Hello,

We run a small online gift shop and also supply about a dozen design stores. We'd like a desktop companion robot with a small screen: moving eyes that change mood when it is stroked on the head, tilted or shaken, and a chirp now and then. It has no wheels or limbs. I picture a soft, rounded triangle, like a rice ball, with its eyes set low.

We expect to sell 300 a year, in eight colours and in small lots. The shops take their share, so parts and labour must stay under €18 each, and we can't pay much up front.

It should be at most 50 mm wide, 45 mm high and 35 mm deep, and weigh no more than 45 g. The middle of the eyes should be no higher than 18 mm above the desk, and the moving picture at least 14 x 7 mm. With the screen off, the window should look dark. From the front and sides I don't want to see a joint or a screw.

It lives on a dry indoor desk at 10 to 35 °C, beside a computer, often plugged in all day. Running unplugged would be nice but isn't essential. It must take any standard USB-C cable, including the largest plug grip that the standard allows (12.35 x 6.5 mm), and draw no more than 0.6 W at 5 V. Some customers own odd chargers, so 20 V on the supply mustn't harm it.

People will handle it roughly. Please allow for 100 N from a hand on the head, 100 N when it is pinched between front and back, and 30 N from a fingertip on the window. The plug may be pushed in, pulled out or tugged upward with 20 N.

We'd like to open it for repair with an ordinary small screwdriver.

Kind regards

# The design

Nothing on this robot is driven, so the work lies in the packing, the hand loads and the plug. A stroke is a light load. What sizes the parts is the 100 N on head, front and back, the 30 N on the window and the 20 N at the plug.

**Low eyes in a small face**

The picture has to be 14 x 7 mm and the window dark when off. An OLED behind a tinted pane does that, while a backlit LCD would show a grey field. A 0.91 inch OLED lights only about 5.6 mm of height, so I take the 0.96 inch type, which lights 21.7 x 10.9 mm. It comes on a board about 27 mm square or on a narrow one of 24.7 x 27 mm. In a body 45 mm wide, the square board would leave about 0.35 mm of wall at the upper corners of its well. The narrow one leaves 1.1 mm.

As sold, the module reaches 15.5 mm below the middle of its lit area. With a 2 mm floor and 0.7 mm of clearance, the eyes would sit at 18.2 mm, over the limit. Stood on its head it reaches down only 11.5 mm, so the eyes can sit at 16.1 mm and the software turns the picture. The window is 17 x 9 mm and hides the border of the lit area. Faces are drawn in 96 x 48 pixels, 16.3 x 8.2 mm, which leaves at least 0.35 mm a side for assembly play.

The main board could stand behind the display or lie flat. Standing, it would need a second board to bring the socket to the rear. Lying flat, it carries the socket on its own rear edge. The depth then adds up: 1.0 mm window lip, 0.1 tape, 1.0 pane, 1.0 squeezed foam, 1.65 glass, 1.2 module board, 1.4 carrier frame, 21.4 main board, 0.25 gap and 1.4 of cover make 30.4 mm.

A 500 mAh cell would add about 10 g. If the prints weigh as much as solid plastic, the robot is already near 36 g, so the cell would take it past 45 g and add cost. It runs from USB only.

**A body without a joint in front**

Two half shells would put a joint across the flanks. A base hatch for a 36 mm board would break out of the 22 mm flat into the rounded corners. So the shell is one piece, open at the rear, with a flush cover let into it.

At 300 a year, even a €5,000 mould costs €17 a robot in the first year, nearly the whole budget. Filament printing needs no tool, and eight colours are eight spools. I use PLA for shell, cover and carrier: it is stiff, cheap and prints cleanly.

The shell prints on its face, so the well, collar and screw seats need no support. A full 4.5 mm front round would start almost flat on the bed, and spread 1.3 mm within the height of one 0.2 mm layer. With 0.2 mm cut off the round, that is 0.53 mm. The layers start in a groove 0.12 mm deep along the ridge, which keeps the seam in one line.

The walls are 2 mm. As a free ring of 20 mm mean radius under 100 N, the ridge sees 0.318 × 100 × 20 = 636 N·mm. On the section through the groove and the sound hole, 22.6 x 1.88 mm, that is 48 MPa, about what PLA bears. So the open tube can't carry a hand alone. The closed face must help in front, and after 0.25 mm the crown also comes to rest on the cover at the rear and on the touch electrode in the middle, whose slim spine adds little.

The face is 2.4 mm thick, with a collar reaching back to 5.95 mm round the display's well. Above the pane's seat, a strip 8.9 mm high spans the 26.4 mm well. Held at its ends, it sees about 40 MPa under 100 N and gives 0.3 mm, before I count its held upper edge. The glass is 0.7 mm behind it. The strip below the seat is only 4.9 mm high, 70 MPa by the same sum, so it depends on its held lower edge.

The pane is 1 mm laser-cut acrylic, taped behind the lip. A push of 30 N pulls on 175 mm² of tape, 0.17 MPa on average. Black foam, 1.5 mm thick and squeezed to 1.0 mm, keeps dust off the glass and never lets it meet a hard post.

Snap hooks on the cover would bend across its own printed layers, where PLA is weak, so two screws hold it, in ribs that run from the collar to the cover. Two small ribs under the crown seat its top. If they take a whole 100 N thumb push, each bears 50 N on 2 x 1.15 mm, or 22 MPa. A bar 5 mm high and 3.2 mm thick stiffens the cover between its screws.

**Where the plug's force goes**

One carrier holds display, main board and touch electrode, so everything can be wired outside the shell. The main board slides into two slots until its front edge meets the frame. A plug pushed in therefore presses board, frame and collar together. Pulled out, it loads two board screws and then two collar screws, 10 N each.

An upward tug is worse. If the slots take none of it, 20 N at 15 mm behind the robot tips the board about the front of its saddle, 25.7 mm from the force and 5.4 mm from the screws. Each screw sees about 48 N, which over 4.4 mm of full thread is 1.7 MPa in the plastic.

The socket's mouth lies 0.5 mm inside the rear face. A recess 13.6 x 7.7 mm and 0.4 mm deep lets the largest grip come within 0.1 mm of it.

The supply passes a 0.5 A fuse to a converter rated above 20 V, which makes 3.3 V. A small linear regulator feeds the touch chip alone, because that chip uses its supply as its reference. A protection array sits on the data lines behind the socket. Tilt and shake come from an accelerometer on the board. For the stroke, a copper electrode lies 0.25 mm under the 2 mm crown. A 100 mm² fingertip adds about 0.00885 × 100 / (2/3 + 0.25) = 1 pF. The chirp leaves through a 1.8 mm hole in the ridge and five slots in the cover.

Four thin wires run from the display up through a notch in the main board to a keyed plug, and one runs down from the electrode to another. Both plugs go in from above.

**Assembly, and what is still to prove**

Pane, tape and foam go into the shell as one stack. The display is screwed to the carrier, the board slid in and screwed down, the leads plugged in and the electrode glued on. The carrier slides in from the rear and takes its two screws, and the cover takes the last two. All ten screws are the same 2 x 8 mm cross-head, and four of them free the whole chassis for repair.

Against the brief:

- Size: met, 45 x 39.5 x 30.4 mm of 50 x 45 x 35 mm.
- Mass: met by estimate, 26 g, or about 36 g at full plastic density, of 45 g. To be weighed.
- Eyes: met, at 16.1 mm (limit 18), with a picture of 16.3 x 8.2 mm (least 14 x 7). How dark the window looks when off is to be judged on a sample.
- No joint or screw from front or sides: met. The sound hole shows from above, and the fine layer groove over the front round.
- Stroke, tilt, shake and chirp: provided for. Touch threshold and loudness to be tested.
- Plug grip: met, with at least 0.6 mm all round. C-to-C cables also need 5.1 kΩ from each CC pin to ground, which isn't in the model yet.
- Power: 120 mA at 5 V is 0.6 W, with no margin. To be measured, as is survival at 20 V. Plugging in can ring to nearly twice that, which the converter's rating or a clamp must cover.
- 100 N on head, front and back: to be tested, since the margins are thin. How face and cover share the load must be worked out first, and wall or face thickened if they fall short.
- 30 N on the window: to be tested. The tape may stretch at the window's edge.
- 20 N at the plug: the screws hold by calculation, at 1.7 MPa where PLA bears over ten times that. The solder joints are to be tested.
- 10 to 35 °C: to be tested at 35 °C, plugged in all day. PLA softens near 60 °C, so a hot car can deform it.
- Repair: met, except that the pane and the touch electrode are stuck on and have to be prised off.
- €18: not costed. Parts, print hours and labour are to be priced before release. Printing without tools, one screw size, laser-cut sheet parts and no cell serve it.

Two weaknesses remain. A finger force on the crown that leans more than 16° from vertical (11 mm of half base under 39.5 mm of height) tips the robot. A stroke can lean that far, so this stays open: the flat must grow, or the buyer be asked if toppling is acceptable. And the sound hole and printed walls let water in, so it is for dry desks only.

design.py (build123d, millimetres) builds the pieces and their assembly, and ends with product, the parts list, where each made piece names the folder of its shop programs. Its other words: bodies: what moves as one, the first standing still; joins: how the copies of a body hold; cables: drawn only; order: each copy with the way it comes from, and how far; show: about six seconds of the product at work; yearly: how many are made in a year; spec: the ratings, loads, sizes and flows of such a product.

FILE: design.py
"""A printed desk companion with an OLED face, which answers to touch and movement."""

import math

from build123d import *


# Body: a rounded triangle of tangent arcs. The face lies at y = 0, the rear at y = DEPTH.
WIDTH, HEIGHT, DEPTH = 45, 39.5, 30.4
CORNER_R, CROWN_R = 11.5, 18
NOSE_R, NOSE_CUT = 4.5, 0.2  # the front round, and how much of it the flat face cuts off
BASE_HALF = WIDTH / 2 - CORNER_R
CROWN_Z = HEIGHT - CROWN_R
FLANK_R = (WIDTH / 2 + CROWN_R) / 2 + (CROWN_Z - CORNER_R) ** 2 / (WIDTH - 2 * CROWN_R)
CROWN_ANGLE = math.degrees(math.atan2(CROWN_Z - CORNER_R, FLANK_R - WIDTH / 2))  # where flank and crown meet
WINDOW_W, WINDOW_H, WINDOW_R, WINDOW_Z = 17, 9, 1.5, 16.1
WINDOW_LIP, WINDOW_EDGE = 1, 0.2
SOUND_HOLE_D, SOUND_HOLE_Y = 1.8, DEPTH - 2.3
SEAM_W, SEAM_DEPTH = 0.8, 0.12  # the fine groove along the ridge

# Printed walls of three and two beads, and their fits
WALL, THIN_WALL, FACE_T = 2, 1.4, 2.4
PLAY, LEAD_IN, LAYER = 0.25, 0.4, 0.2
INSERT_INSET = WALL + PLAY  # carrier and cover slide in the shell

# Thread-forming screws, 2 x 8, tightened to 0.06 N m
SCREW_D, SCREW_L, SCREW_TIP, SCREW_HEAD_D, SCREW_HEAD_H = 2, 8, 1.6, 3.8, 1.66
PILOT_D, PILOT_DEPTH, CLEAR_D, BOSS_D, TIP_ROOM = 1.6, 7.6, 2.4, 5, 0.6
COVER_SCREW_X, COVER_SCREW_Z = 15.4, 20
COVER_SCREWS = [(side * COVER_SCREW_X, COVER_SCREW_Z) for side in (-1, 1)]

# Rear cover, let in flush with the shell
COVER_T, COVER_H, COVER_PAD_D, LIP_W = 2.4, 3.2, 6.8, 1.6
COVER_WEB, SOUND_NOTCH_W = 1.4, 4  # what is left behind the board's groove and the sound outlet's notch
CROWN_RIB_W, CROWN_RIB_H, CROWN_RIB_ANGLE = 2, 1.8, 30  # seats for the cover's top, each side of the ridge
COUNTERBORE_D, COUNTERBORE_DEPTH = 4.4, 2
GRILLE_W, GRILLE_H, GRILLE_PITCH, GRILLE_SLOTS, GRILLE_Z = 1.2, 6, 3, 5, 26
SEAT_Y = DEPTH - COVER_H
PORT_W, PORT_H, PORT_R = 10, 4.3, 1.8  # USB Type-C receptacle, with 0.5 all round
FUNNEL_DEPTH = 1.2
GRIP_W, GRIP_H, GRIP_R, GRIP_DEPTH = 13.6, 7.7, 1, 0.4  # USB Type-C plug overmould, 12.35 x 6.5 at most, with 0.6 all round

# The tinted pane is taped to the back of the window's lip, and a foam gasket spans the gap to the display's glass
PANE_W, PANE_H, PANE_R, PANE_T, POCKET_GAP = 25, 14, 2, 1, 0.3
TAPE_T, TAPE_GAP = 0.1, 0.4  # the tape stays back from the window's edge
GASKET_T, GASKET_SQUEEZE, GASKET_WEB = 1.5, 0.5, 1.5  # its opening, 22 x 11, clears the lit area
PANE_Y = WINDOW_LIP + TAPE_T
GLASS_Y = PANE_Y + PANE_T + GASKET_T - GASKET_SQUEEZE

# 0.96 inch OLED module, measured from the middle of its lit area, header upward as sold
# It lights 21.7 x 10.9. The window masks the border, and faces are drawn in the middle 96 x 48 pixels, 16.3 x 8.2
OLED_W, OLED_H, OLED_T, OLED_TOP, OLED_R = 24.7, 27, 1.2, 11.5, 1
OLED_GLASS_H, OLED_GLASS_TOP, OLED_GLASS_T = 16.9, 7, 1.65
OLED_HOLE_D, OLED_HOLE_EDGE = 2.2, 2
OLED_PIN_D, OLED_PIN_PITCH, OLED_PIN_UP = 1, 2.54, OLED_TOP - 1.5
OLED_FLEX_W, OLED_FLEX_T, OLED_FLEX_BACK, OLED_NOTCH_W, OLED_NOTCH = 12, 0.15, 8, 13, 2
OLED_CHIP = (1.6, 2.9, 1.1)
OLED_PASSIVE, OLED_PASSIVES, OLED_PASSIVE_PITCH, OLED_PARTS_UP = (0.8, 1.6, 0.8), 8, 1.7, 3
OLED_HOLES = [(side * (OLED_W / 2 - OLED_HOLE_EDGE), up) for side in (-1, 1) for up in (OLED_TOP - OLED_HOLE_EDGE, OLED_TOP - OLED_H + OLED_HOLE_EDGE)]
DISPLAY_SCREWS = [(x, WINDOW_Z - up) for x, up in OLED_HOLES]  # the module stands on its head
OLED_BOARD_Y, OLED_MIDDLE_Z = GLASS_Y + OLED_GLASS_T, WINDOW_Z - OLED_TOP + OLED_H / 2

# Carrier: a frame for the display, a trough for the main board and a spine for the electrode
CARRIER_Y = OLED_BOARD_Y + OLED_T
END_PLAY = 0.2  # between the trough and the cover's lip
CARRIER_L = SEAT_Y - END_PLAY - CARRIER_Y
FRAME_T = 1.4
TROUGH_TOP = COVER_SCREW_Z - BOSS_D / 2 - PLAY  # its sides run under the shell's screw ribs
OPENING_W, OPENING_H, OPENING_R = 15.2, 26.6, 1
SLOT_DEPTH, SLOT_PLAY = 1, 0.3
SADDLE_L, SADDLE_END = 8, DEPTH - COVER_T - PLAY - CARRIER_Y  # bed for the board under the USB socket
SPINE_W, SPINE_T = 6, 2.6

# The display lies in a well behind the face, and the frame is screwed to the collar round it
WELL_W, WELL_H, WELL_R, PAD_T = 26.4, 28.4, 1.5, 3.8
CARRIER_SCREW_X, CARRIER_SCREW_Z = 16, 14.8
CARRIER_SCREWS = [(side * CARRIER_SCREW_X, CARRIER_SCREW_Z) for side in (-1, 1)]
COLLAR_PILOT_DEPTH = SCREW_L - PAD_T + TIP_ROOM

# Main board, with its origin at the middle of its front edge, which stops against the frame
BOARD_W, BOARD_L, BOARD_T, BOARD_R, BOARD_Z = 36, 21.4, 1.6, 1, 9.4
BOARD_NOTCH_W, BOARD_NOTCH_L = 10, 2.4  # way for the display's wires
BOARD_HOLE_D, BOARD_SCREW_X, BOARD_SCREW_Y = 2.2, 7.8, 17.8  # a screw each side of the USB socket, between its rows of legs
BOARD_SCREWS = [(side * BOARD_SCREW_X, BOARD_SCREW_Y) for side in (-1, 1)]
BOARD_Y = CARRIER_Y + FRAME_T
BOARD_TOP = BOARD_Z + BOARD_T
SLOT_W, SLOT_H = BOARD_W + 2 * SLOT_PLAY, BOARD_T + SLOT_PLAY
SADDLE_PILOT_DEPTH = BOARD_Z - INSERT_INSET  # through the trough's floor

# USB Type-C receptacle GCT USB4105 with long legs, measured from its middle, mouth toward +y
USB_W, USB_H, USB_L, USB_R = 8.94, 3.26, 7.35, 1.3
USB_MOUTH_W, USB_MOUTH_H, USB_MOUTH_DEPTH = 8.34, 2.56, 6.2
USB_TONGUE = (6.69, 4.45, 0.7)
USB_LEG_X, USB_LEGS, USB_SLOT_W = 4.32, [(-3.105, 1.7), (1.075, 1.4)], 0.6  # legs: place and slot length
USB_LEG_T, USB_LEG_L = 0.3, 1.2
USB_PEG_X, USB_PEG_Y, USB_PEG_D, USB_PEG_HOLE = 2.89, -2.605, 0.5, 0.65
USB_OVERHANG = 1.15
USB_AT = (0, BOARD_L + USB_OVERHANG - USB_L / 2)
PORT_Z = BOARD_TOP + USB_H / 2

# JST SH top-entry sockets and their plugs, each side of the spine and open from above
SH_PITCH, SH_DEPTH, SH_HEIGHT, SH_MATED, SH_FLOOR, SH_WALL = 1, 2.9, 4.25, 6.3, 1.3, 0.5
SH_KEY_W, SH_KEY_H, SH_WIRE_DEPTH, SH_GRIP = 0.5, 0.25, 1.5, 0.04
DISPLAY_WAYS, TOUCH_WAYS = 4, 2
DISPLAY_SOCKET_AT, TOUCH_SOCKET_AT = (-9.3, 11.3), (10.2, 11.9)

# Touch electrode, on the carrier's spine and flush with its frame, so that it slides in under the crown
ELECTRODE_W, ELECTRODE_L, ELECTRODE_T, GLUE_LINE = 12, 15, 0.3, 0.05
ELECTRODE_Y = CARRIER_Y + FRAME_T
ELECTRODE_R = CROWN_R - INSERT_INSET - ELECTRODE_T  # inside
LEAD_HOLE_D, LEAD_HOLE_ANGLE, LEAD_HOLE_Y = 0.8, 17, 3  # beside the spine

# Wires, 30 AWG
WIRE_D, WIRE_BEND = 0.6, 2.4

ON_FLOOR = (Align.CENTER, Align.CENTER, Align.MIN)
HANGING = (Align.CENTER, Align.CENTER, Align.MAX)


def across(y):
    """The plane parallel to the face at y. Its normal points to the front."""
    return Plane.XZ.offset(-y)


def outline(inset=0.0):
    """The body's section, moved inward by inset."""
    with BuildSketch() as section:
        with BuildLine():
            Line((-BASE_HALF, inset), (BASE_HALF, inset))
            CenterArc((BASE_HALF, CORNER_R), CORNER_R - inset, -90, 90)
            CenterArc((WIDTH / 2 - FLANK_R, CORNER_R), FLANK_R - inset, 0, CROWN_ANGLE)
            CenterArc((0, CROWN_Z), CROWN_R - inset, CROWN_ANGLE, 180 - 2 * CROWN_ANGLE)
            CenterArc((FLANK_R - WIDTH / 2, CORNER_R), FLANK_R - inset, 180 - CROWN_ANGLE, CROWN_ANGLE)
            CenterArc((-BASE_HALF, CORNER_R), CORNER_R - inset, 180, 90)
        make_face()
    return section.sketch


def screw_ribs(width):
    """The section of the two ribs that take the cover's screws, running out through the flanks."""
    with BuildSketch() as ribs:
        with Locations(COVER_SCREWS[1]):
            Circle(width / 2)
            Rectangle(WIDTH / 2 - COVER_SCREW_X, width, align=(Align.MIN, Align.CENTER))
        mirror(about=Plane.YZ)
    return ribs.sketch


def crown_ribs(gap=0.0):
    """The section of the two ribs under the crown, larger by gap, running out through the wall."""
    with BuildSketch() as ribs:
        with Locations((0, CROWN_Z)), PolarLocations(CROWN_R - WALL - CROWN_RIB_H - gap, 1, 90 - CROWN_RIB_ANGLE):
            Rectangle(CROWN_RIB_H + WALL, CROWN_RIB_W + 2 * gap, align=(Align.MIN, Align.CENTER))
        mirror(about=Plane.YZ)
    return ribs.sketch


def round_pane(margin):
    """Width, height and corner radius of an outline that stands off the pane by margin."""
    return PANE_W + 2 * margin, PANE_H + 2 * margin, PANE_R + margin


def round_window(margin):
    """The same for the window."""
    return WINDOW_W + 2 * margin, WINDOW_H + 2 * margin, WINDOW_R + margin


def crown_strip(radius, thickness, arc):
    """A strip of a ring about the origin, centred on the top: inner radius, thickness, and length along the inside."""
    half = math.degrees(arc / 2 / radius)
    with BuildSketch() as strip:
        with BuildLine():
            inner = CenterArc((0, 0), radius, 90 - half, 2 * half)
            outer = CenterArc((0, 0), radius + thickness, 90 - half, 2 * half)
            Line(inner @ 0, outer @ 0)
            Line(inner @ 1, outer @ 1)
        make_face()
    return strip.sketch


def make_shell():
    with BuildPart() as shell:
        # Body with its front round and flat face
        with BuildSketch(across(-NOSE_CUT)):
            add(outline())
        extrude(amount=-(DEPTH + NOSE_CUT))
        fillet(shell.faces().sort_by(Axis.Y)[0].edges(), NOSE_R)
        split(bisect_by=Plane.XZ, keep=Keep.BOTTOM)

        # Seam over the front round and along the ridge, in which each layer starts and ends
        with BuildLine(Plane.YZ) as ridge:
            Line((DEPTH, HEIGHT), (NOSE_R - NOSE_CUT, HEIGHT))
            CenterArc((NOSE_R - NOSE_CUT, HEIGHT - NOSE_R), NOSE_R, 90, 90)
        with BuildSketch(across(DEPTH)):
            with Locations((0, HEIGHT)):
                Polygon((0, -SEAM_DEPTH), (SEAM_W, SEAM_DEPTH), (-SEAM_W, SEAM_DEPTH), align=None)
        sweep(path=ridge.wire(), mode=Mode.SUBTRACT)

        # Room inside, open to the rear
        with BuildSketch(across(CARRIER_Y)):
            add(outline(WALL))
        extrude(amount=-DEPTH, mode=Mode.SUBTRACT)
        chamfer(shell.faces().sort_by(Axis.Y)[-1].inner_wires()[0].edges(), LEAD_IN)

        # Ribs that guide the carrier, seat the cover and take its screws
        with BuildSketch(across(CARRIER_Y)):
            add(screw_ribs(BOSS_D))
            Rectangle(WELL_W, 2 * HEIGHT, mode=Mode.SUBTRACT)
            add(crown_ribs())
            add(outline(THIN_WALL), mode=Mode.INTERSECT)
        extrude(amount=CARRIER_Y - SEAT_Y)
        with Locations(*[Location((x, SEAT_Y, z), (-90, 0, 0)) for x, z in COVER_SCREWS]):
            CounterSinkHole(PILOT_D / 2, PILOT_D / 2 + LEAD_IN, PILOT_DEPTH, 90)

        # Well for the display. The collar round it stiffens the face, seats the carrier and takes its screws
        with BuildSketch(across(FACE_T)):
            with Locations((0, OLED_MIDDLE_Z)):
                RectangleRounded(WELL_W, WELL_H, WELL_R)
        extrude(amount=FACE_T - CARRIER_Y, mode=Mode.SUBTRACT)
        with Locations(*[Location((x, CARRIER_Y, z), (-90, 0, 0)) for x, z in CARRIER_SCREWS]):
            CounterSinkHole(PILOT_D / 2, PILOT_D / 2 + LEAD_IN, COLLAR_PILOT_DEPTH, 90)

        # Window
        with BuildSketch(across(0)):
            with Locations((0, WINDOW_Z)):
                RectangleRounded(WINDOW_W, WINDOW_H, WINDOW_R)
        extrude(amount=-FACE_T, mode=Mode.SUBTRACT)
        chamfer(shell.faces().sort_by(Axis.Y)[0].inner_wires()[0].edges(), WINDOW_EDGE)

        # Seat for the pane
        with BuildSketch(across(WINDOW_LIP)):
            with Locations((0, WINDOW_Z)):
                RectangleRounded(*round_pane(POCKET_GAP))
        extrude(amount=WINDOW_LIP - FACE_T, mode=Mode.SUBTRACT)
        inside = shell.faces().filter_by(Plane.XZ).filter_by_position(Axis.Y, FACE_T - LAYER, FACE_T + LAYER)[0]
        chamfer(inside.inner_wires()[0].edges(), POCKET_GAP)

        # Hole in the ridge
        with Locations((0, SOUND_HOLE_Y, HEIGHT)):
            Hole(SOUND_HOLE_D / 2, 2 * WALL)
    return shell.part


def make_rear_cover():
    # The outer face lies at y = 0 and the lip points to -y
    with BuildPart() as cover:
        with BuildSketch(across(0)):
            add(outline(INSERT_INSET))
        extrude(amount=COVER_H)
        chamfer(cover.edges().filter_by(Plane.XZ), LEAD_IN)

        # Hollow, which leaves the lip, two pads that sit on the shell's ribs, and a bar between them
        with BuildSketch(across(-COVER_T)):
            add(outline(INSERT_INSET + LIP_W))
            add(screw_ribs(COVER_PAD_D), mode=Mode.SUBTRACT)
            with Locations((0, COVER_SCREW_Z)):
                Rectangle(WIDTH, BOSS_D, mode=Mode.SUBTRACT)
        extrude(amount=COVER_H, mode=Mode.SUBTRACT)

        # Notch that keeps the sound outlet open
        with BuildSketch(across(-COVER_WEB)):
            with Locations((0, HEIGHT - WALL)):
                Circle(SOUND_NOTCH_W)
                Rectangle(SOUND_NOTCH_W, 2 * SOUND_NOTCH_W, mode=Mode.INTERSECT)
        extrude(amount=COVER_H, mode=Mode.SUBTRACT)

        # Flared groove for the board's rear edge
        groove = BOARD_T / 2 + SLOT_PLAY
        with BuildSketch(Plane.YZ):
            with Locations((-COVER_WEB, BOARD_Z + BOARD_T / 2)):
                Polygon((0, -groove), (0, groove), (COVER_WEB - COVER_H, groove + 2 * LEAD_IN),
                        (COVER_WEB - COVER_H, -groove - 2 * LEAD_IN), align=None)
        extrude(amount=SLOT_W / 2, both=True, mode=Mode.SUBTRACT)

        # Slots for the sounder's chirp and the board's warmth
        with BuildSketch(across(0)):
            with Locations((0, GRILLE_Z)), GridLocations(GRILLE_PITCH, 0, GRILLE_SLOTS, 1):
                SlotOverall(GRILLE_H, GRILLE_W, rotation=90)
        extrude(amount=COVER_T, mode=Mode.SUBTRACT)

        # Port, and the recess for the plug's grip
        with BuildSketch(across(0)):
            with Locations((0, PORT_Z)):
                RectangleRounded(PORT_W, PORT_H, PORT_R)
        extrude(amount=COVER_T, mode=Mode.SUBTRACT)
        with BuildSketch(across(0)):
            with Locations((0, PORT_Z)):
                RectangleRounded(GRIP_W, GRIP_H, GRIP_R)
        extrude(amount=GRIP_DEPTH, mode=Mode.SUBTRACT)

        # Funnel inside the port, which leads the cover over the socket
        for flare in (0, FUNNEL_DEPTH):
            with BuildSketch(across(FUNNEL_DEPTH - flare - COVER_T)):
                with Locations((0, PORT_Z)):
                    RectangleRounded(PORT_W + 2 * flare, PORT_H + 2 * flare, PORT_R + flare)
        loft(ruled=True, mode=Mode.SUBTRACT)

        with Locations(*[Location((x, 0, z), (-90, 0, 0)) for x, z in COVER_SCREWS]):
            CounterBoreHole(CLEAR_D / 2, COUNTERBORE_D / 2, COUNTERBORE_DEPTH, COVER_H)

        # Two steps of one layer behind each recess, so that its floor prints as straight bridges
        with BuildSketch(across(-GRIP_DEPTH)):
            with Locations((0, PORT_Z)):
                Rectangle(PORT_W, GRIP_H)
        extrude(amount=LAYER, mode=Mode.SUBTRACT)
        with BuildSketch(across(-COUNTERBORE_DEPTH)):
            with Locations(*COVER_SCREWS):
                Circle(COUNTERBORE_D / 2)
            with Locations((0, COVER_SCREW_Z)):
                Rectangle(WIDTH, CLEAR_D, mode=Mode.INTERSECT)
        extrude(amount=LAYER, mode=Mode.SUBTRACT)
        with Locations((0, -GRIP_DEPTH - LAYER, PORT_Z)):
            Box(PORT_W, 2 * LAYER, PORT_H, mode=Mode.SUBTRACT)
        with Locations(*[(x, -COUNTERBORE_DEPTH - LAYER, z) for x, z in COVER_SCREWS]):
            Box(CLEAR_D, 2 * LAYER, CLEAR_D, mode=Mode.SUBTRACT)
    return cover.part


def make_carrier():
    # The face that carries the display lies at y = 0 and the trough runs to +y
    rail_x, floor_z, lip_z = BOARD_W / 2 - SLOT_DEPTH, INSERT_INSET + THIN_WALL, INSERT_INSET + LIP_W + PLAY
    with BuildPart() as carrier:
        with BuildSketch(across(0)):
            add(outline(INSERT_INSET))
        extrude(amount=-CARRIER_L)
        chamfer(carrier.faces().sort_by(Axis.Y)[0].edges(), LEAD_IN)

        # Behind the frame only the trough and its two slotted rails stay; the board lies on the slots' lower sides
        with BuildSketch(across(FRAME_T)):
            add(outline(INSERT_INSET + THIN_WALL))
            with Locations(*[(side * (rail_x + WIDTH / 2), BOARD_Z + SLOT_H / 2) for side in (-1, 1)]):
                Rectangle(WIDTH, SLOT_H + 2 * THIN_WALL, mode=Mode.SUBTRACT)
            with Locations((0, TROUGH_TOP)):
                Rectangle(WIDTH, HEIGHT, align=(Align.CENTER, Align.MIN))
            with Locations((0, BOARD_Z + SLOT_H / 2)):
                Rectangle(SLOT_W, SLOT_H)
        extrude(amount=-CARRIER_L, mode=Mode.SUBTRACT)
        mouths = carrier.edges().filter_by(Axis.X).group_by(Axis.Y)[-1]
        chamfer(mouths.filter_by_position(Axis.Z, BOARD_Z - PLAY, BOARD_Z + SLOT_H + PLAY), LEAD_IN)

        # Frame: room for the module's parts and flex, and notches for the shell's ribs
        with BuildSketch(across(0)):
            with Locations((0, OLED_MIDDLE_Z)):
                RectangleRounded(OPENING_W, OPENING_H, OPENING_R)
            add(screw_ribs(BOSS_D + 2 * PLAY))
            add(crown_ribs(PLAY))
        extrude(amount=-FRAME_T, mode=Mode.SUBTRACT)

        # Pads for the screws into the shell's collar
        with BuildSketch(across(FRAME_T)):
            with Locations((CARRIER_SCREW_X - BOSS_D / 2, TROUGH_TOP)):
                Rectangle(WIDTH / 2, TROUGH_TOP - CARRIER_SCREW_Z + BOSS_D / 2, align=(Align.MIN, Align.MAX))
            mirror(about=Plane.YZ)
            add(outline(INSERT_INSET + PLAY), mode=Mode.INTERSECT)
        extrude(amount=FRAME_T - PAD_T)
        with Locations(*[Location((x, PAD_T, z), (-90, 0, 0)) for x, z in CARRIER_SCREWS]):
            CounterSinkHole(CLEAR_D / 2, CLEAR_D / 2 + LAYER, PAD_T, 90)

        # Saddle under the USB socket: its front rises at 45 degrees, and its tail passes over the cover's lip
        with BuildSketch(Plane.YZ):
            Polygon((SADDLE_END - SADDLE_L - (BOARD_Z - floor_z), floor_z), (CARRIER_L, floor_z), (CARRIER_L, lip_z), (SADDLE_END, lip_z),
                    (SADDLE_END, BOARD_Z - LEAD_IN), (SADDLE_END - LEAD_IN, BOARD_Z), (SADDLE_END - SADDLE_L, BOARD_Z), align=None)
        extrude(amount=BOARD_SCREW_X + BOSS_D / 2, both=True)
        with Locations(*[(x, FRAME_T + y, BOARD_Z) for x, y in BOARD_SCREWS]):
            CounterSinkHole(PILOT_D / 2, PILOT_D / 2 + LEAD_IN, SADDLE_PILOT_DEPTH, 90)

        # Spine, curved for the electrode
        with BuildSketch(across(FRAME_T)):
            with Locations((0, CROWN_Z)):
                Circle(ELECTRODE_R - GLUE_LINE)
            with Locations((0, CROWN_Z + ELECTRODE_R - GLUE_LINE - SPINE_T)):
                Rectangle(SPINE_W, CROWN_R, align=(Align.CENTER, Align.MIN), mode=Mode.INTERSECT)
        extrude(amount=-ELECTRODE_L)

        # Bosses for the display's screws
        with BuildSketch(across(FRAME_T)):
            with Locations(*DISPLAY_SCREWS):
                Circle(BOSS_D / 2)
        extrude(amount=FRAME_T - PILOT_DEPTH)
        with Locations(*[Location((x, 0, z), (90, 0, 0)) for x, z in DISPLAY_SCREWS]):
            CounterSinkHole(PILOT_D / 2, PILOT_D / 2 + LEAD_IN, PILOT_DEPTH, 90)
    return carrier.part


def pane_sheet(thickness, opening=None):
    with BuildPart() as sheet:
        with BuildSketch():
            RectangleRounded(PANE_W, PANE_H, PANE_R)
            if opening:
                RectangleRounded(*opening, mode=Mode.SUBTRACT)
        extrude(amount=thickness)
    return sheet.part


def make_pane():
    return pane_sheet(PANE_T)


def make_pane_tape():
    """A frame of double-sided PET tape, round the window."""
    return pane_sheet(TAPE_T, round_window(TAPE_GAP))


def make_gasket():
    """Self-adhesive black foam, at its free thickness."""
    return pane_sheet(GASKET_T, round_pane(-GASKET_WEB))


def make_touch_electrode():
    """Curved about the y axis."""
    with BuildPart() as electrode:
        with BuildSketch(across(0)):
            add(crown_strip(ELECTRODE_R, ELECTRODE_T, ELECTRODE_W))
        extrude(amount=-ELECTRODE_L)
        with Locations(Location((0, LEAD_HOLE_Y, 0), (0, LEAD_HOLE_ANGLE, 0))):
            Cylinder(LEAD_HOLE_D / 2, CROWN_R, align=ON_FLOOR, mode=Mode.SUBTRACT)
    return electrode.part


def make_main_board():
    with BuildPart() as board:
        with BuildSketch() as plan:
            Rectangle(BOARD_W, BOARD_L, align=(Align.CENTER, Align.MIN))
            Rectangle(BOARD_NOTCH_W, 2 * BOARD_NOTCH_L, mode=Mode.SUBTRACT)
            fillet(plan.vertices(), BOARD_R)
            with Locations(*BOARD_SCREWS):
                Circle(BOARD_HOLE_D / 2, mode=Mode.SUBTRACT)
            with Locations(USB_AT):
                for y, length in USB_LEGS:
                    with Locations((-USB_LEG_X, y), (USB_LEG_X, y)):
                        SlotOverall(length, USB_SLOT_W, rotation=90, mode=Mode.SUBTRACT)
                with Locations((-USB_PEG_X, USB_PEG_Y), (USB_PEG_X, USB_PEG_Y)):
                    Circle(USB_PEG_HOLE / 2, mode=Mode.SUBTRACT)
        extrude(amount=BOARD_T)
    return board.part


def make_usb_socket():
    with BuildPart() as socket:
        with BuildSketch(across(USB_L / 2)):
            with Locations((0, USB_H / 2)):
                RectangleRounded(USB_W, USB_H, USB_R)
        extrude(amount=USB_L)
        for y, length in USB_LEGS:
            with Locations((-USB_LEG_X, y, -USB_LEG_L), (USB_LEG_X, y, -USB_LEG_L)):
                Box(USB_LEG_T, length - USB_SLOT_W, USB_LEG_L + USB_H / 2, align=ON_FLOOR)
        with Locations((-USB_PEG_X, USB_PEG_Y), (USB_PEG_X, USB_PEG_Y)):
            Cylinder(USB_PEG_D / 2, USB_PEG_HOLE, align=HANGING)
        with BuildSketch(across(USB_L / 2)):
            with Locations((0, USB_H / 2)):
                SlotOverall(USB_MOUTH_W, USB_MOUTH_H)
        extrude(amount=USB_MOUTH_DEPTH, mode=Mode.SUBTRACT)
        with Locations((0, USB_L / 2 - USB_MOUTH_DEPTH, USB_H / 2)):
            Box(*USB_TONGUE, align=(Align.CENTER, Align.MIN, Align.CENTER))
    return socket.part


def sh_key(ways, grip=0.0):
    """The keyed section of a JST SH connector. The plug is larger by grip, and holds by friction."""
    width, depth = (ways + 1) * SH_PITCH + grip, SH_DEPTH - 2 * SH_WALL + grip
    with BuildSketch() as key:
        Rectangle(width, depth)
        with Locations(*[(side * (width - SH_KEY_W) / 2, depth / 2) for side in (-1, 1)]):
            Rectangle(SH_KEY_W, 2 * SH_KEY_H)
    return key.sketch


def sh_socket(ways):
    with BuildPart() as socket:
        Box((ways + 1) * SH_PITCH + 2 * SH_WALL, SH_DEPTH, SH_HEIGHT, align=ON_FLOOR)
        with BuildSketch(Plane.XY.offset(SH_FLOOR)):
            add(sh_key(ways))
        extrude(amount=SH_HEIGHT, mode=Mode.SUBTRACT)
    return socket.part


def sh_plug(ways):
    """At its height above the board when it is mated."""
    with BuildPart() as plug:
        with BuildSketch(Plane.XY.offset(SH_FLOOR)):
            add(sh_key(ways, SH_GRIP))
        extrude(amount=SH_MATED - SH_FLOOR)
        with Locations((0, 0, SH_MATED)):
            Box((ways + 1) * SH_PITCH + 2 * SH_WALL, SH_DEPTH, SH_PITCH, align=HANGING)
            with GridLocations(SH_PITCH, 0, ways, 1):
                Hole(WIRE_D / 2, SH_WIRE_DEPTH)
    return plug.part


def make_display_socket():
    return sh_socket(DISPLAY_WAYS)


def make_display_plug():
    return sh_plug(DISPLAY_WAYS)


def make_touch_socket():
    return sh_socket(TOUCH_WAYS)


def make_touch_plug():
    return sh_plug(TOUCH_WAYS)


def make_display():
    """The glass, bonded to its black board. The front of the glass lies at z = 0."""
    with BuildPart() as display:
        with Locations((0, OLED_GLASS_TOP - OLED_GLASS_H / 2)):
            Box(OLED_W, OLED_GLASS_H, OLED_GLASS_T, align=HANGING)
        with BuildSketch(Plane.XY.offset(-OLED_GLASS_T)):
            with Locations((0, OLED_TOP - OLED_H / 2)):
                RectangleRounded(OLED_W, OLED_H, OLED_R)
            with Locations((0, OLED_TOP - OLED_H)):
                Rectangle(OLED_NOTCH_W, 2 * OLED_NOTCH, mode=Mode.SUBTRACT)
            with Locations(*OLED_HOLES):
                Circle(OLED_HOLE_D / 2, mode=Mode.SUBTRACT)
            with Locations((0, OLED_PIN_UP)), GridLocations(OLED_PIN_PITCH, 0, DISPLAY_WAYS, 1):
                Circle(OLED_PIN_D / 2, mode=Mode.SUBTRACT)
        extrude(amount=-OLED_T)

        # Regulator and charge-pump parts on its back
        with Locations((0, OLED_PARTS_UP, -OLED_GLASS_T - OLED_T)):
            Box(*OLED_CHIP, align=HANGING)
        with Locations((0, -OLED_PARTS_UP / 2, -OLED_GLASS_T - OLED_T)), GridLocations(OLED_PASSIVE_PITCH, 0, OLED_PASSIVES, 1):
            Box(*OLED_PASSIVE, align=HANGING)
    return display.part


def make_display_flex():
    """It leaves the glass, wraps the board in its notch, and is soldered to the back."""
    fold, glass_edge = OLED_TOP - OLED_H + OLED_NOTCH, OLED_GLASS_TOP - OLED_GLASS_H
    front, back = -OLED_GLASS_T / 2, -OLED_GLASS_T - OLED_T - OLED_FLEX_T / 2
    bend = (front - back) / 2
    with BuildPart() as flex:
        with BuildSketch(Plane.YZ):
            with BuildLine():
                Line((glass_edge, front), (fold, front))
                CenterArc((fold, front - bend), bend, 90, 180)
                Line((fold, back), (fold + OLED_FLEX_BACK, back))
            trace(line_width=OLED_FLEX_T)
        extrude(amount=OLED_FLEX_W / 2, both=True)
    return flex.part


def make_screw():
    with BuildPart() as screw:
        with BuildSketch(Plane.XZ) as half:
            Polygon((0, -SCREW_L), (SCREW_D / 10, -SCREW_L), (SCREW_D / 2, SCREW_TIP - SCREW_L), (SCREW_D / 2, 0),
                    (SCREW_HEAD_D / 2, 0), (SCREW_HEAD_D / 2, SCREW_HEAD_H), (0, SCREW_HEAD_H), align=None)
            fillet(half.vertices().group_by(Axis.Y)[-1].sort_by(Axis.X)[-1], SCREW_HEAD_H / 2)
        revolve(axis=Axis.Z)

        # Cross recess
        with BuildSketch(Plane.XY.offset(SCREW_HEAD_H)):
            Rectangle(SCREW_D, SCREW_D / 4)
            Rectangle(SCREW_D / 4, SCREW_D)
        extrude(amount=-SCREW_D / 2, mode=Mode.SUBTRACT)
    return screw.part


def on_board(at):
    return (at[0], BOARD_Y + at[1], BOARD_TOP)


def display_wire(way, colour):
    """From its hole in the module, up through the main board's notch, and over to the plug on the left."""
    step = way - (DISPLAY_WAYS - 1) / 2
    hole_x, plug_x, plug_y = step * OLED_PIN_PITCH, DISPLAY_SOCKET_AT[0] + step * SH_PITCH, on_board(DISPLAY_SOCKET_AT)[1]
    hole_z, plug_z, rise_y = WINDOW_Z - OLED_PIN_UP, BOARD_TOP + SH_MATED, CARRIER_Y + WIRE_BEND
    return {"d": WIRE_D, "finish": f"{colour} plastic", "through": [
        ["body", [hole_x, CARRIER_Y, hole_z], [0, 1, 0]],
        ["body", [hole_x, rise_y, hole_z + WIRE_BEND], [0, 0, 1]],
        ["body", [hole_x, rise_y, plug_z + WIRE_BEND / 2], [0, 0, 1]],
        ["body", [(hole_x + plug_x) / 2, (rise_y + plug_y) / 2, plug_z + 3 * WIRE_BEND], [plug_x - hole_x, plug_y - rise_y, 0]],
        ["body", [plug_x, plug_y, plug_z + WIRE_BEND / 2], [0, 0, -1]],
        ["body", [plug_x, plug_y, plug_z], [0, 0, -1]]]}


def touch_lead():
    """From the electrode down to its plug on the right, away from the coil, with a bow of slack."""
    sin, cos = math.sin(math.radians(LEAD_HOLE_ANGLE)), math.cos(math.radians(LEAD_HOLE_ANGLE))
    hole_x, hole_y, hole_z = ELECTRODE_R * sin, ELECTRODE_Y + LEAD_HOLE_Y, CROWN_Z + ELECTRODE_R * cos
    plug_x, plug_y, plug_z = TOUCH_SOCKET_AT[0] + SH_PITCH / 2, on_board(TOUCH_SOCKET_AT)[1], BOARD_TOP + SH_MATED
    return {"d": WIRE_D, "finish": "white plastic", "through": [
        ["body", [hole_x, hole_y, hole_z], [-sin, 0, -cos]],
        ["body", [hole_x, hole_y + 2 * WIRE_BEND, hole_z - 2 * WIRE_BEND], [0, 1, 0]],
        ["body", [hole_x + WIRE_BEND, plug_y + 2 * WIRE_BEND, hole_z - 4 * WIRE_BEND], [0.5, 0, -1]],
        ["body", [plug_x, plug_y, plug_z + WIRE_BEND / 2], [0, 0, -1]],
        ["body", [plug_x, plug_y, plug_z], [0, 0, -1]]]}


if __name__ == "__main__":
    facing_front, facing_rear = (90, 0, 0), (-90, 0, 0)
    display = Location((0, GLASS_Y, WINDOW_Z), (90, 0, 180))
    screw = make_screw()
    assembly = Compound(children=[
        Location((0, 0, 0)) * make_shell(),  # Shell-1
        Location((0, DEPTH, 0)) * make_rear_cover(),  # Rear cover-1
        Location((0, CARRIER_Y, 0)) * make_carrier(),  # Carrier-1
        Location((0, PANE_Y + PANE_T, WINDOW_Z), facing_rear) * make_gasket(),  # Gasket-1
        Location((0, PANE_Y, WINDOW_Z), facing_rear) * make_pane(),  # Pane-1
        Location((0, WINDOW_LIP, WINDOW_Z), facing_rear) * make_pane_tape(),  # Pane tape-1
        display * make_display(),  # Display-1
        display * make_display_flex(),  # Display flex-1
        Location((0, BOARD_Y, BOARD_Z)) * make_main_board(),  # Main board-1
        Location(on_board(USB_AT)) * make_usb_socket(),  # USB socket-1
        Location(on_board(DISPLAY_SOCKET_AT), (0, 0, 180)) * make_display_socket(),  # Display socket-1
        Location(on_board(DISPLAY_SOCKET_AT), (0, 0, 180)) * make_display_plug(),  # Display plug-1
        Location(on_board(TOUCH_SOCKET_AT), (0, 0, 180)) * make_touch_socket(),  # Touch socket-1
        Location(on_board(TOUCH_SOCKET_AT), (0, 0, 180)) * make_touch_plug(),  # Touch plug-1
        Location((0, ELECTRODE_Y, CROWN_Z)) * make_touch_electrode(),  # Touch electrode-1
        *[Location((x, OLED_BOARD_Y, z), facing_front) * screw for x, z in DISPLAY_SCREWS],  # Screw
        *[Location((x, DEPTH - COUNTERBORE_DEPTH, z), facing_rear) * screw for x, z in COVER_SCREWS],  # Screw
        *[Location(on_board(at)) * screw for at in BOARD_SCREWS],  # Screw
        *[Location((x, CARRIER_Y + PAD_T, z), facing_rear) * screw for x, z in CARRIER_SCREWS],  # Screw
    ])

RED = "#d63c40 plastic"
OLED = "OLED display module 0.96 inch, 128 x 64, SSD1315, I2C, pins GND VCC SCL SDA, 24.7 x 27, 3.3 V 25 mA"
FRONT, REAR, ABOVE = [0, -1, 0], [0, 1, 0], [0, 0, 1]

product = {
    "name": "Desk companion robot",
    "yearly": 300,
    "pieces": {
        "Shell": {"folder": "shell", "material": "PLA", "finish": RED},
        "Rear cover": {"folder": "rear_cover", "material": "PLA", "finish": RED},
        "Carrier": {"folder": "carrier", "material": "PLA", "finish": "black plastic"},
        "Gasket": {"folder": "gasket", "material": "foam", "finish": "black rubber"},
        "Pane": {"folder": "pane", "material": "acrylic", "finish": "#2e241e clear"},
        "Pane tape": {"folder": "pane_tape", "material": "PET", "finish": "clear"},
        "Touch electrode": {"folder": "touch_electrode", "material": "copper", "finish": "copper"},
        "Main board": {"folder": "main_board", "material": "FR4", "finish": "green plastic"},
        "Display": {"bought": OLED, "material": "glass on FR4", "finish": "#241c18 plastic", "grams": 3.4},
        "Display flex": {"bought": OLED, "material": "polyimide", "finish": "#c8821e plastic", "grams": 0.1},
        "USB socket": {"bought": "USB Type-C receptacle GCT USB4105-GF-A-120, 16 pins, 48 V 5 A", "material": "stainless steel 304", "finish": "nickel", "grams": 0.7},
        "Display socket": {"bought": "JST SH socket BM04B-SRSS-TB, 4 pins, 50 V 1 A", "material": "PA6", "finish": "#e8e0cc plastic", "grams": 0.1},
        "Display plug": {"bought": "JST SH plug SHR-04V-S with four crimped 30 AWG leads, 1 A", "material": "PBT", "finish": "white plastic", "grams": 0.2},
        "Touch socket": {"bought": "JST SH socket BM02B-SRSS-TB, 2 pins, 50 V 1 A", "material": "PA6", "finish": "#e8e0cc plastic", "grams": 0.1},
        "Touch plug": {"bought": "JST SH plug SHR-02V-S with one crimped 30 AWG lead, 1 A", "material": "PBT", "finish": "white plastic", "grams": 0.1},
        "Screw": {"bought": f"TAPPING {SCREW_D}x{SCREW_L}"},
    },
    "bodies": {"body": ["Shell-1"]},  # one rigid link: the robot has no driven axis
    "joins": [
        ["Touch electrode-1", "Carrier-1", "glue"],
        ["Pane tape-1", "Shell-1", "glue"],
        ["Pane-1", "Pane tape-1", "glue"],
        ["Gasket-1", "Pane-1", "glue"],
        ["USB socket-1", "Main board-1", "solder"],
        ["Display socket-1", "Main board-1", "solder"],
        ["Touch socket-1", "Main board-1", "solder"],
        # The plugs hold by their sprung contacts and a friction lock, and are pulled out by hand: no lasting press fit
        ["Display plug-1", "Display socket-1", "press"],
        ["Touch plug-1", "Touch socket-1", "press"],
    ],
    # Rails: VBUS, 5 to 20 V, from the USB socket J1 through the 0.5 A fuse F1 to the converter U2; at 5 V about 50 mA, 120 mA at most.
    #   +3V3, 150 mA at most, from U2 to the controller U1, the accelerometer U3, the regulator U5 and the display.
    #   +2V8, under 1 mA, from the linear regulator U5 to the touch chip U4 alone, which takes its supply as its reference.
    # USB data, for loading firmware: from J1 over the TVS array U6, right behind the socket, to U1.
    # Display: U1's I2C bus, +3V3 and ground, by four wires from the socket J2.
    # Touch electrode: U4's sense input, by one wire from the socket J3.
    # Accelerometer (I2C and an interrupt) and sounder (a port of U1): on the main board, without cables.
    # All wires lie on the carrier, and are plugged in before it goes into the shell.
    # They are soldered to display and electrode from inside and trimmed flush, with a drop of glue as relief; solder and glue aren't drawn
    "cables": [*[display_wire(way, colour) for way, colour in enumerate(("blue", "yellow", "red", "black"))], touch_lead()],
    "order": [
        {"put": ["Shell-1"]},
        {"group": "window", "steps": [
            {"put": ["Pane-1"]},
            {"put": ["Pane tape-1"], "from": FRONT, "travel": 10},
            {"put": ["Gasket-1"], "from": REAR, "travel": 10}]},
        {"put": ["@window"], "from": REAR, "travel": 35},
        {"group": "board", "steps": [
            {"put": ["Main board-1"]},
            {"put": ["USB socket-1", "Display socket-1", "Touch socket-1"], "from": ABOVE, "travel": 10}]},
        {"group": "chassis", "steps": [
            {"put": ["Carrier-1"]},
            {"put": ["Display-1", "Display flex-1"], "from": FRONT, "travel": 10},
            {"put": ["Screw-1", "Screw-2", "Screw-3", "Screw-4"], "from": FRONT, "travel": 12},
            {"put": ["@board"], "from": REAR, "travel": 25},
            {"put": ["Screw-7", "Screw-8"], "from": ABOVE, "travel": 35},
            {"put": ["Display plug-1", "Touch plug-1"], "from": ABOVE, "travel": 30},
            {"put": ["Touch electrode-1"], "from": ABOVE, "travel": 5}]},
        {"put": ["@chassis"], "from": REAR, "travel": 35},
        {"put": ["Screw-9", "Screw-10"], "from": REAR, "travel": 30},
        {"put": ["Rear cover-1"], "from": REAR, "travel": 10},
        {"put": ["Screw-5", "Screw-6"], "from": REAR, "travel": 12},
    ],
    "show": [
        {"light": True, "seconds": 2},
        {"light": False, "seconds": 0.3},
        {"light": True, "seconds": 1},
        {"light": False, "seconds": 0.3},
        {"light": True, "seconds": 2.4},
    ],
    "spec": {
        "size": [WIDTH, DEPTH, HEIGHT],
        "grams": 26,
        "volts": 5,  # the usual USB supply; it takes 5 to 20 V
        "watts": 0.6,
        "loads": [
            {"on": "Shell-1", "newtons": 100, "way": [0, 0, -1], "at": [0, DEPTH / 2, HEIGHT]},  # a hand on the crown
            {"on": "Rear cover-1", "newtons": 100, "way": FRONT, "at": [0, DEPTH, GRILLE_Z + GRILLE_H]},  # a thumb on the cover
            {"on": "Shell-1", "newtons": 100, "way": REAR, "at": [0, 0, WINDOW_Z + WINDOW_H]},  # the finger opposite, on the face
            {"on": "Pane-1", "newtons": 30, "way": REAR},  # a fingertip in the window
            {"on": "USB socket-1", "newtons": 20, "way": FRONT},  # USB Type-C insertion force
            {"on": "USB socket-1", "newtons": 20, "way": REAR},  # USB Type-C extraction force
            {"on": "USB socket-1", "newtons": 20, "way": ABOVE},  # the cable pulled upward
        ],
    },
}
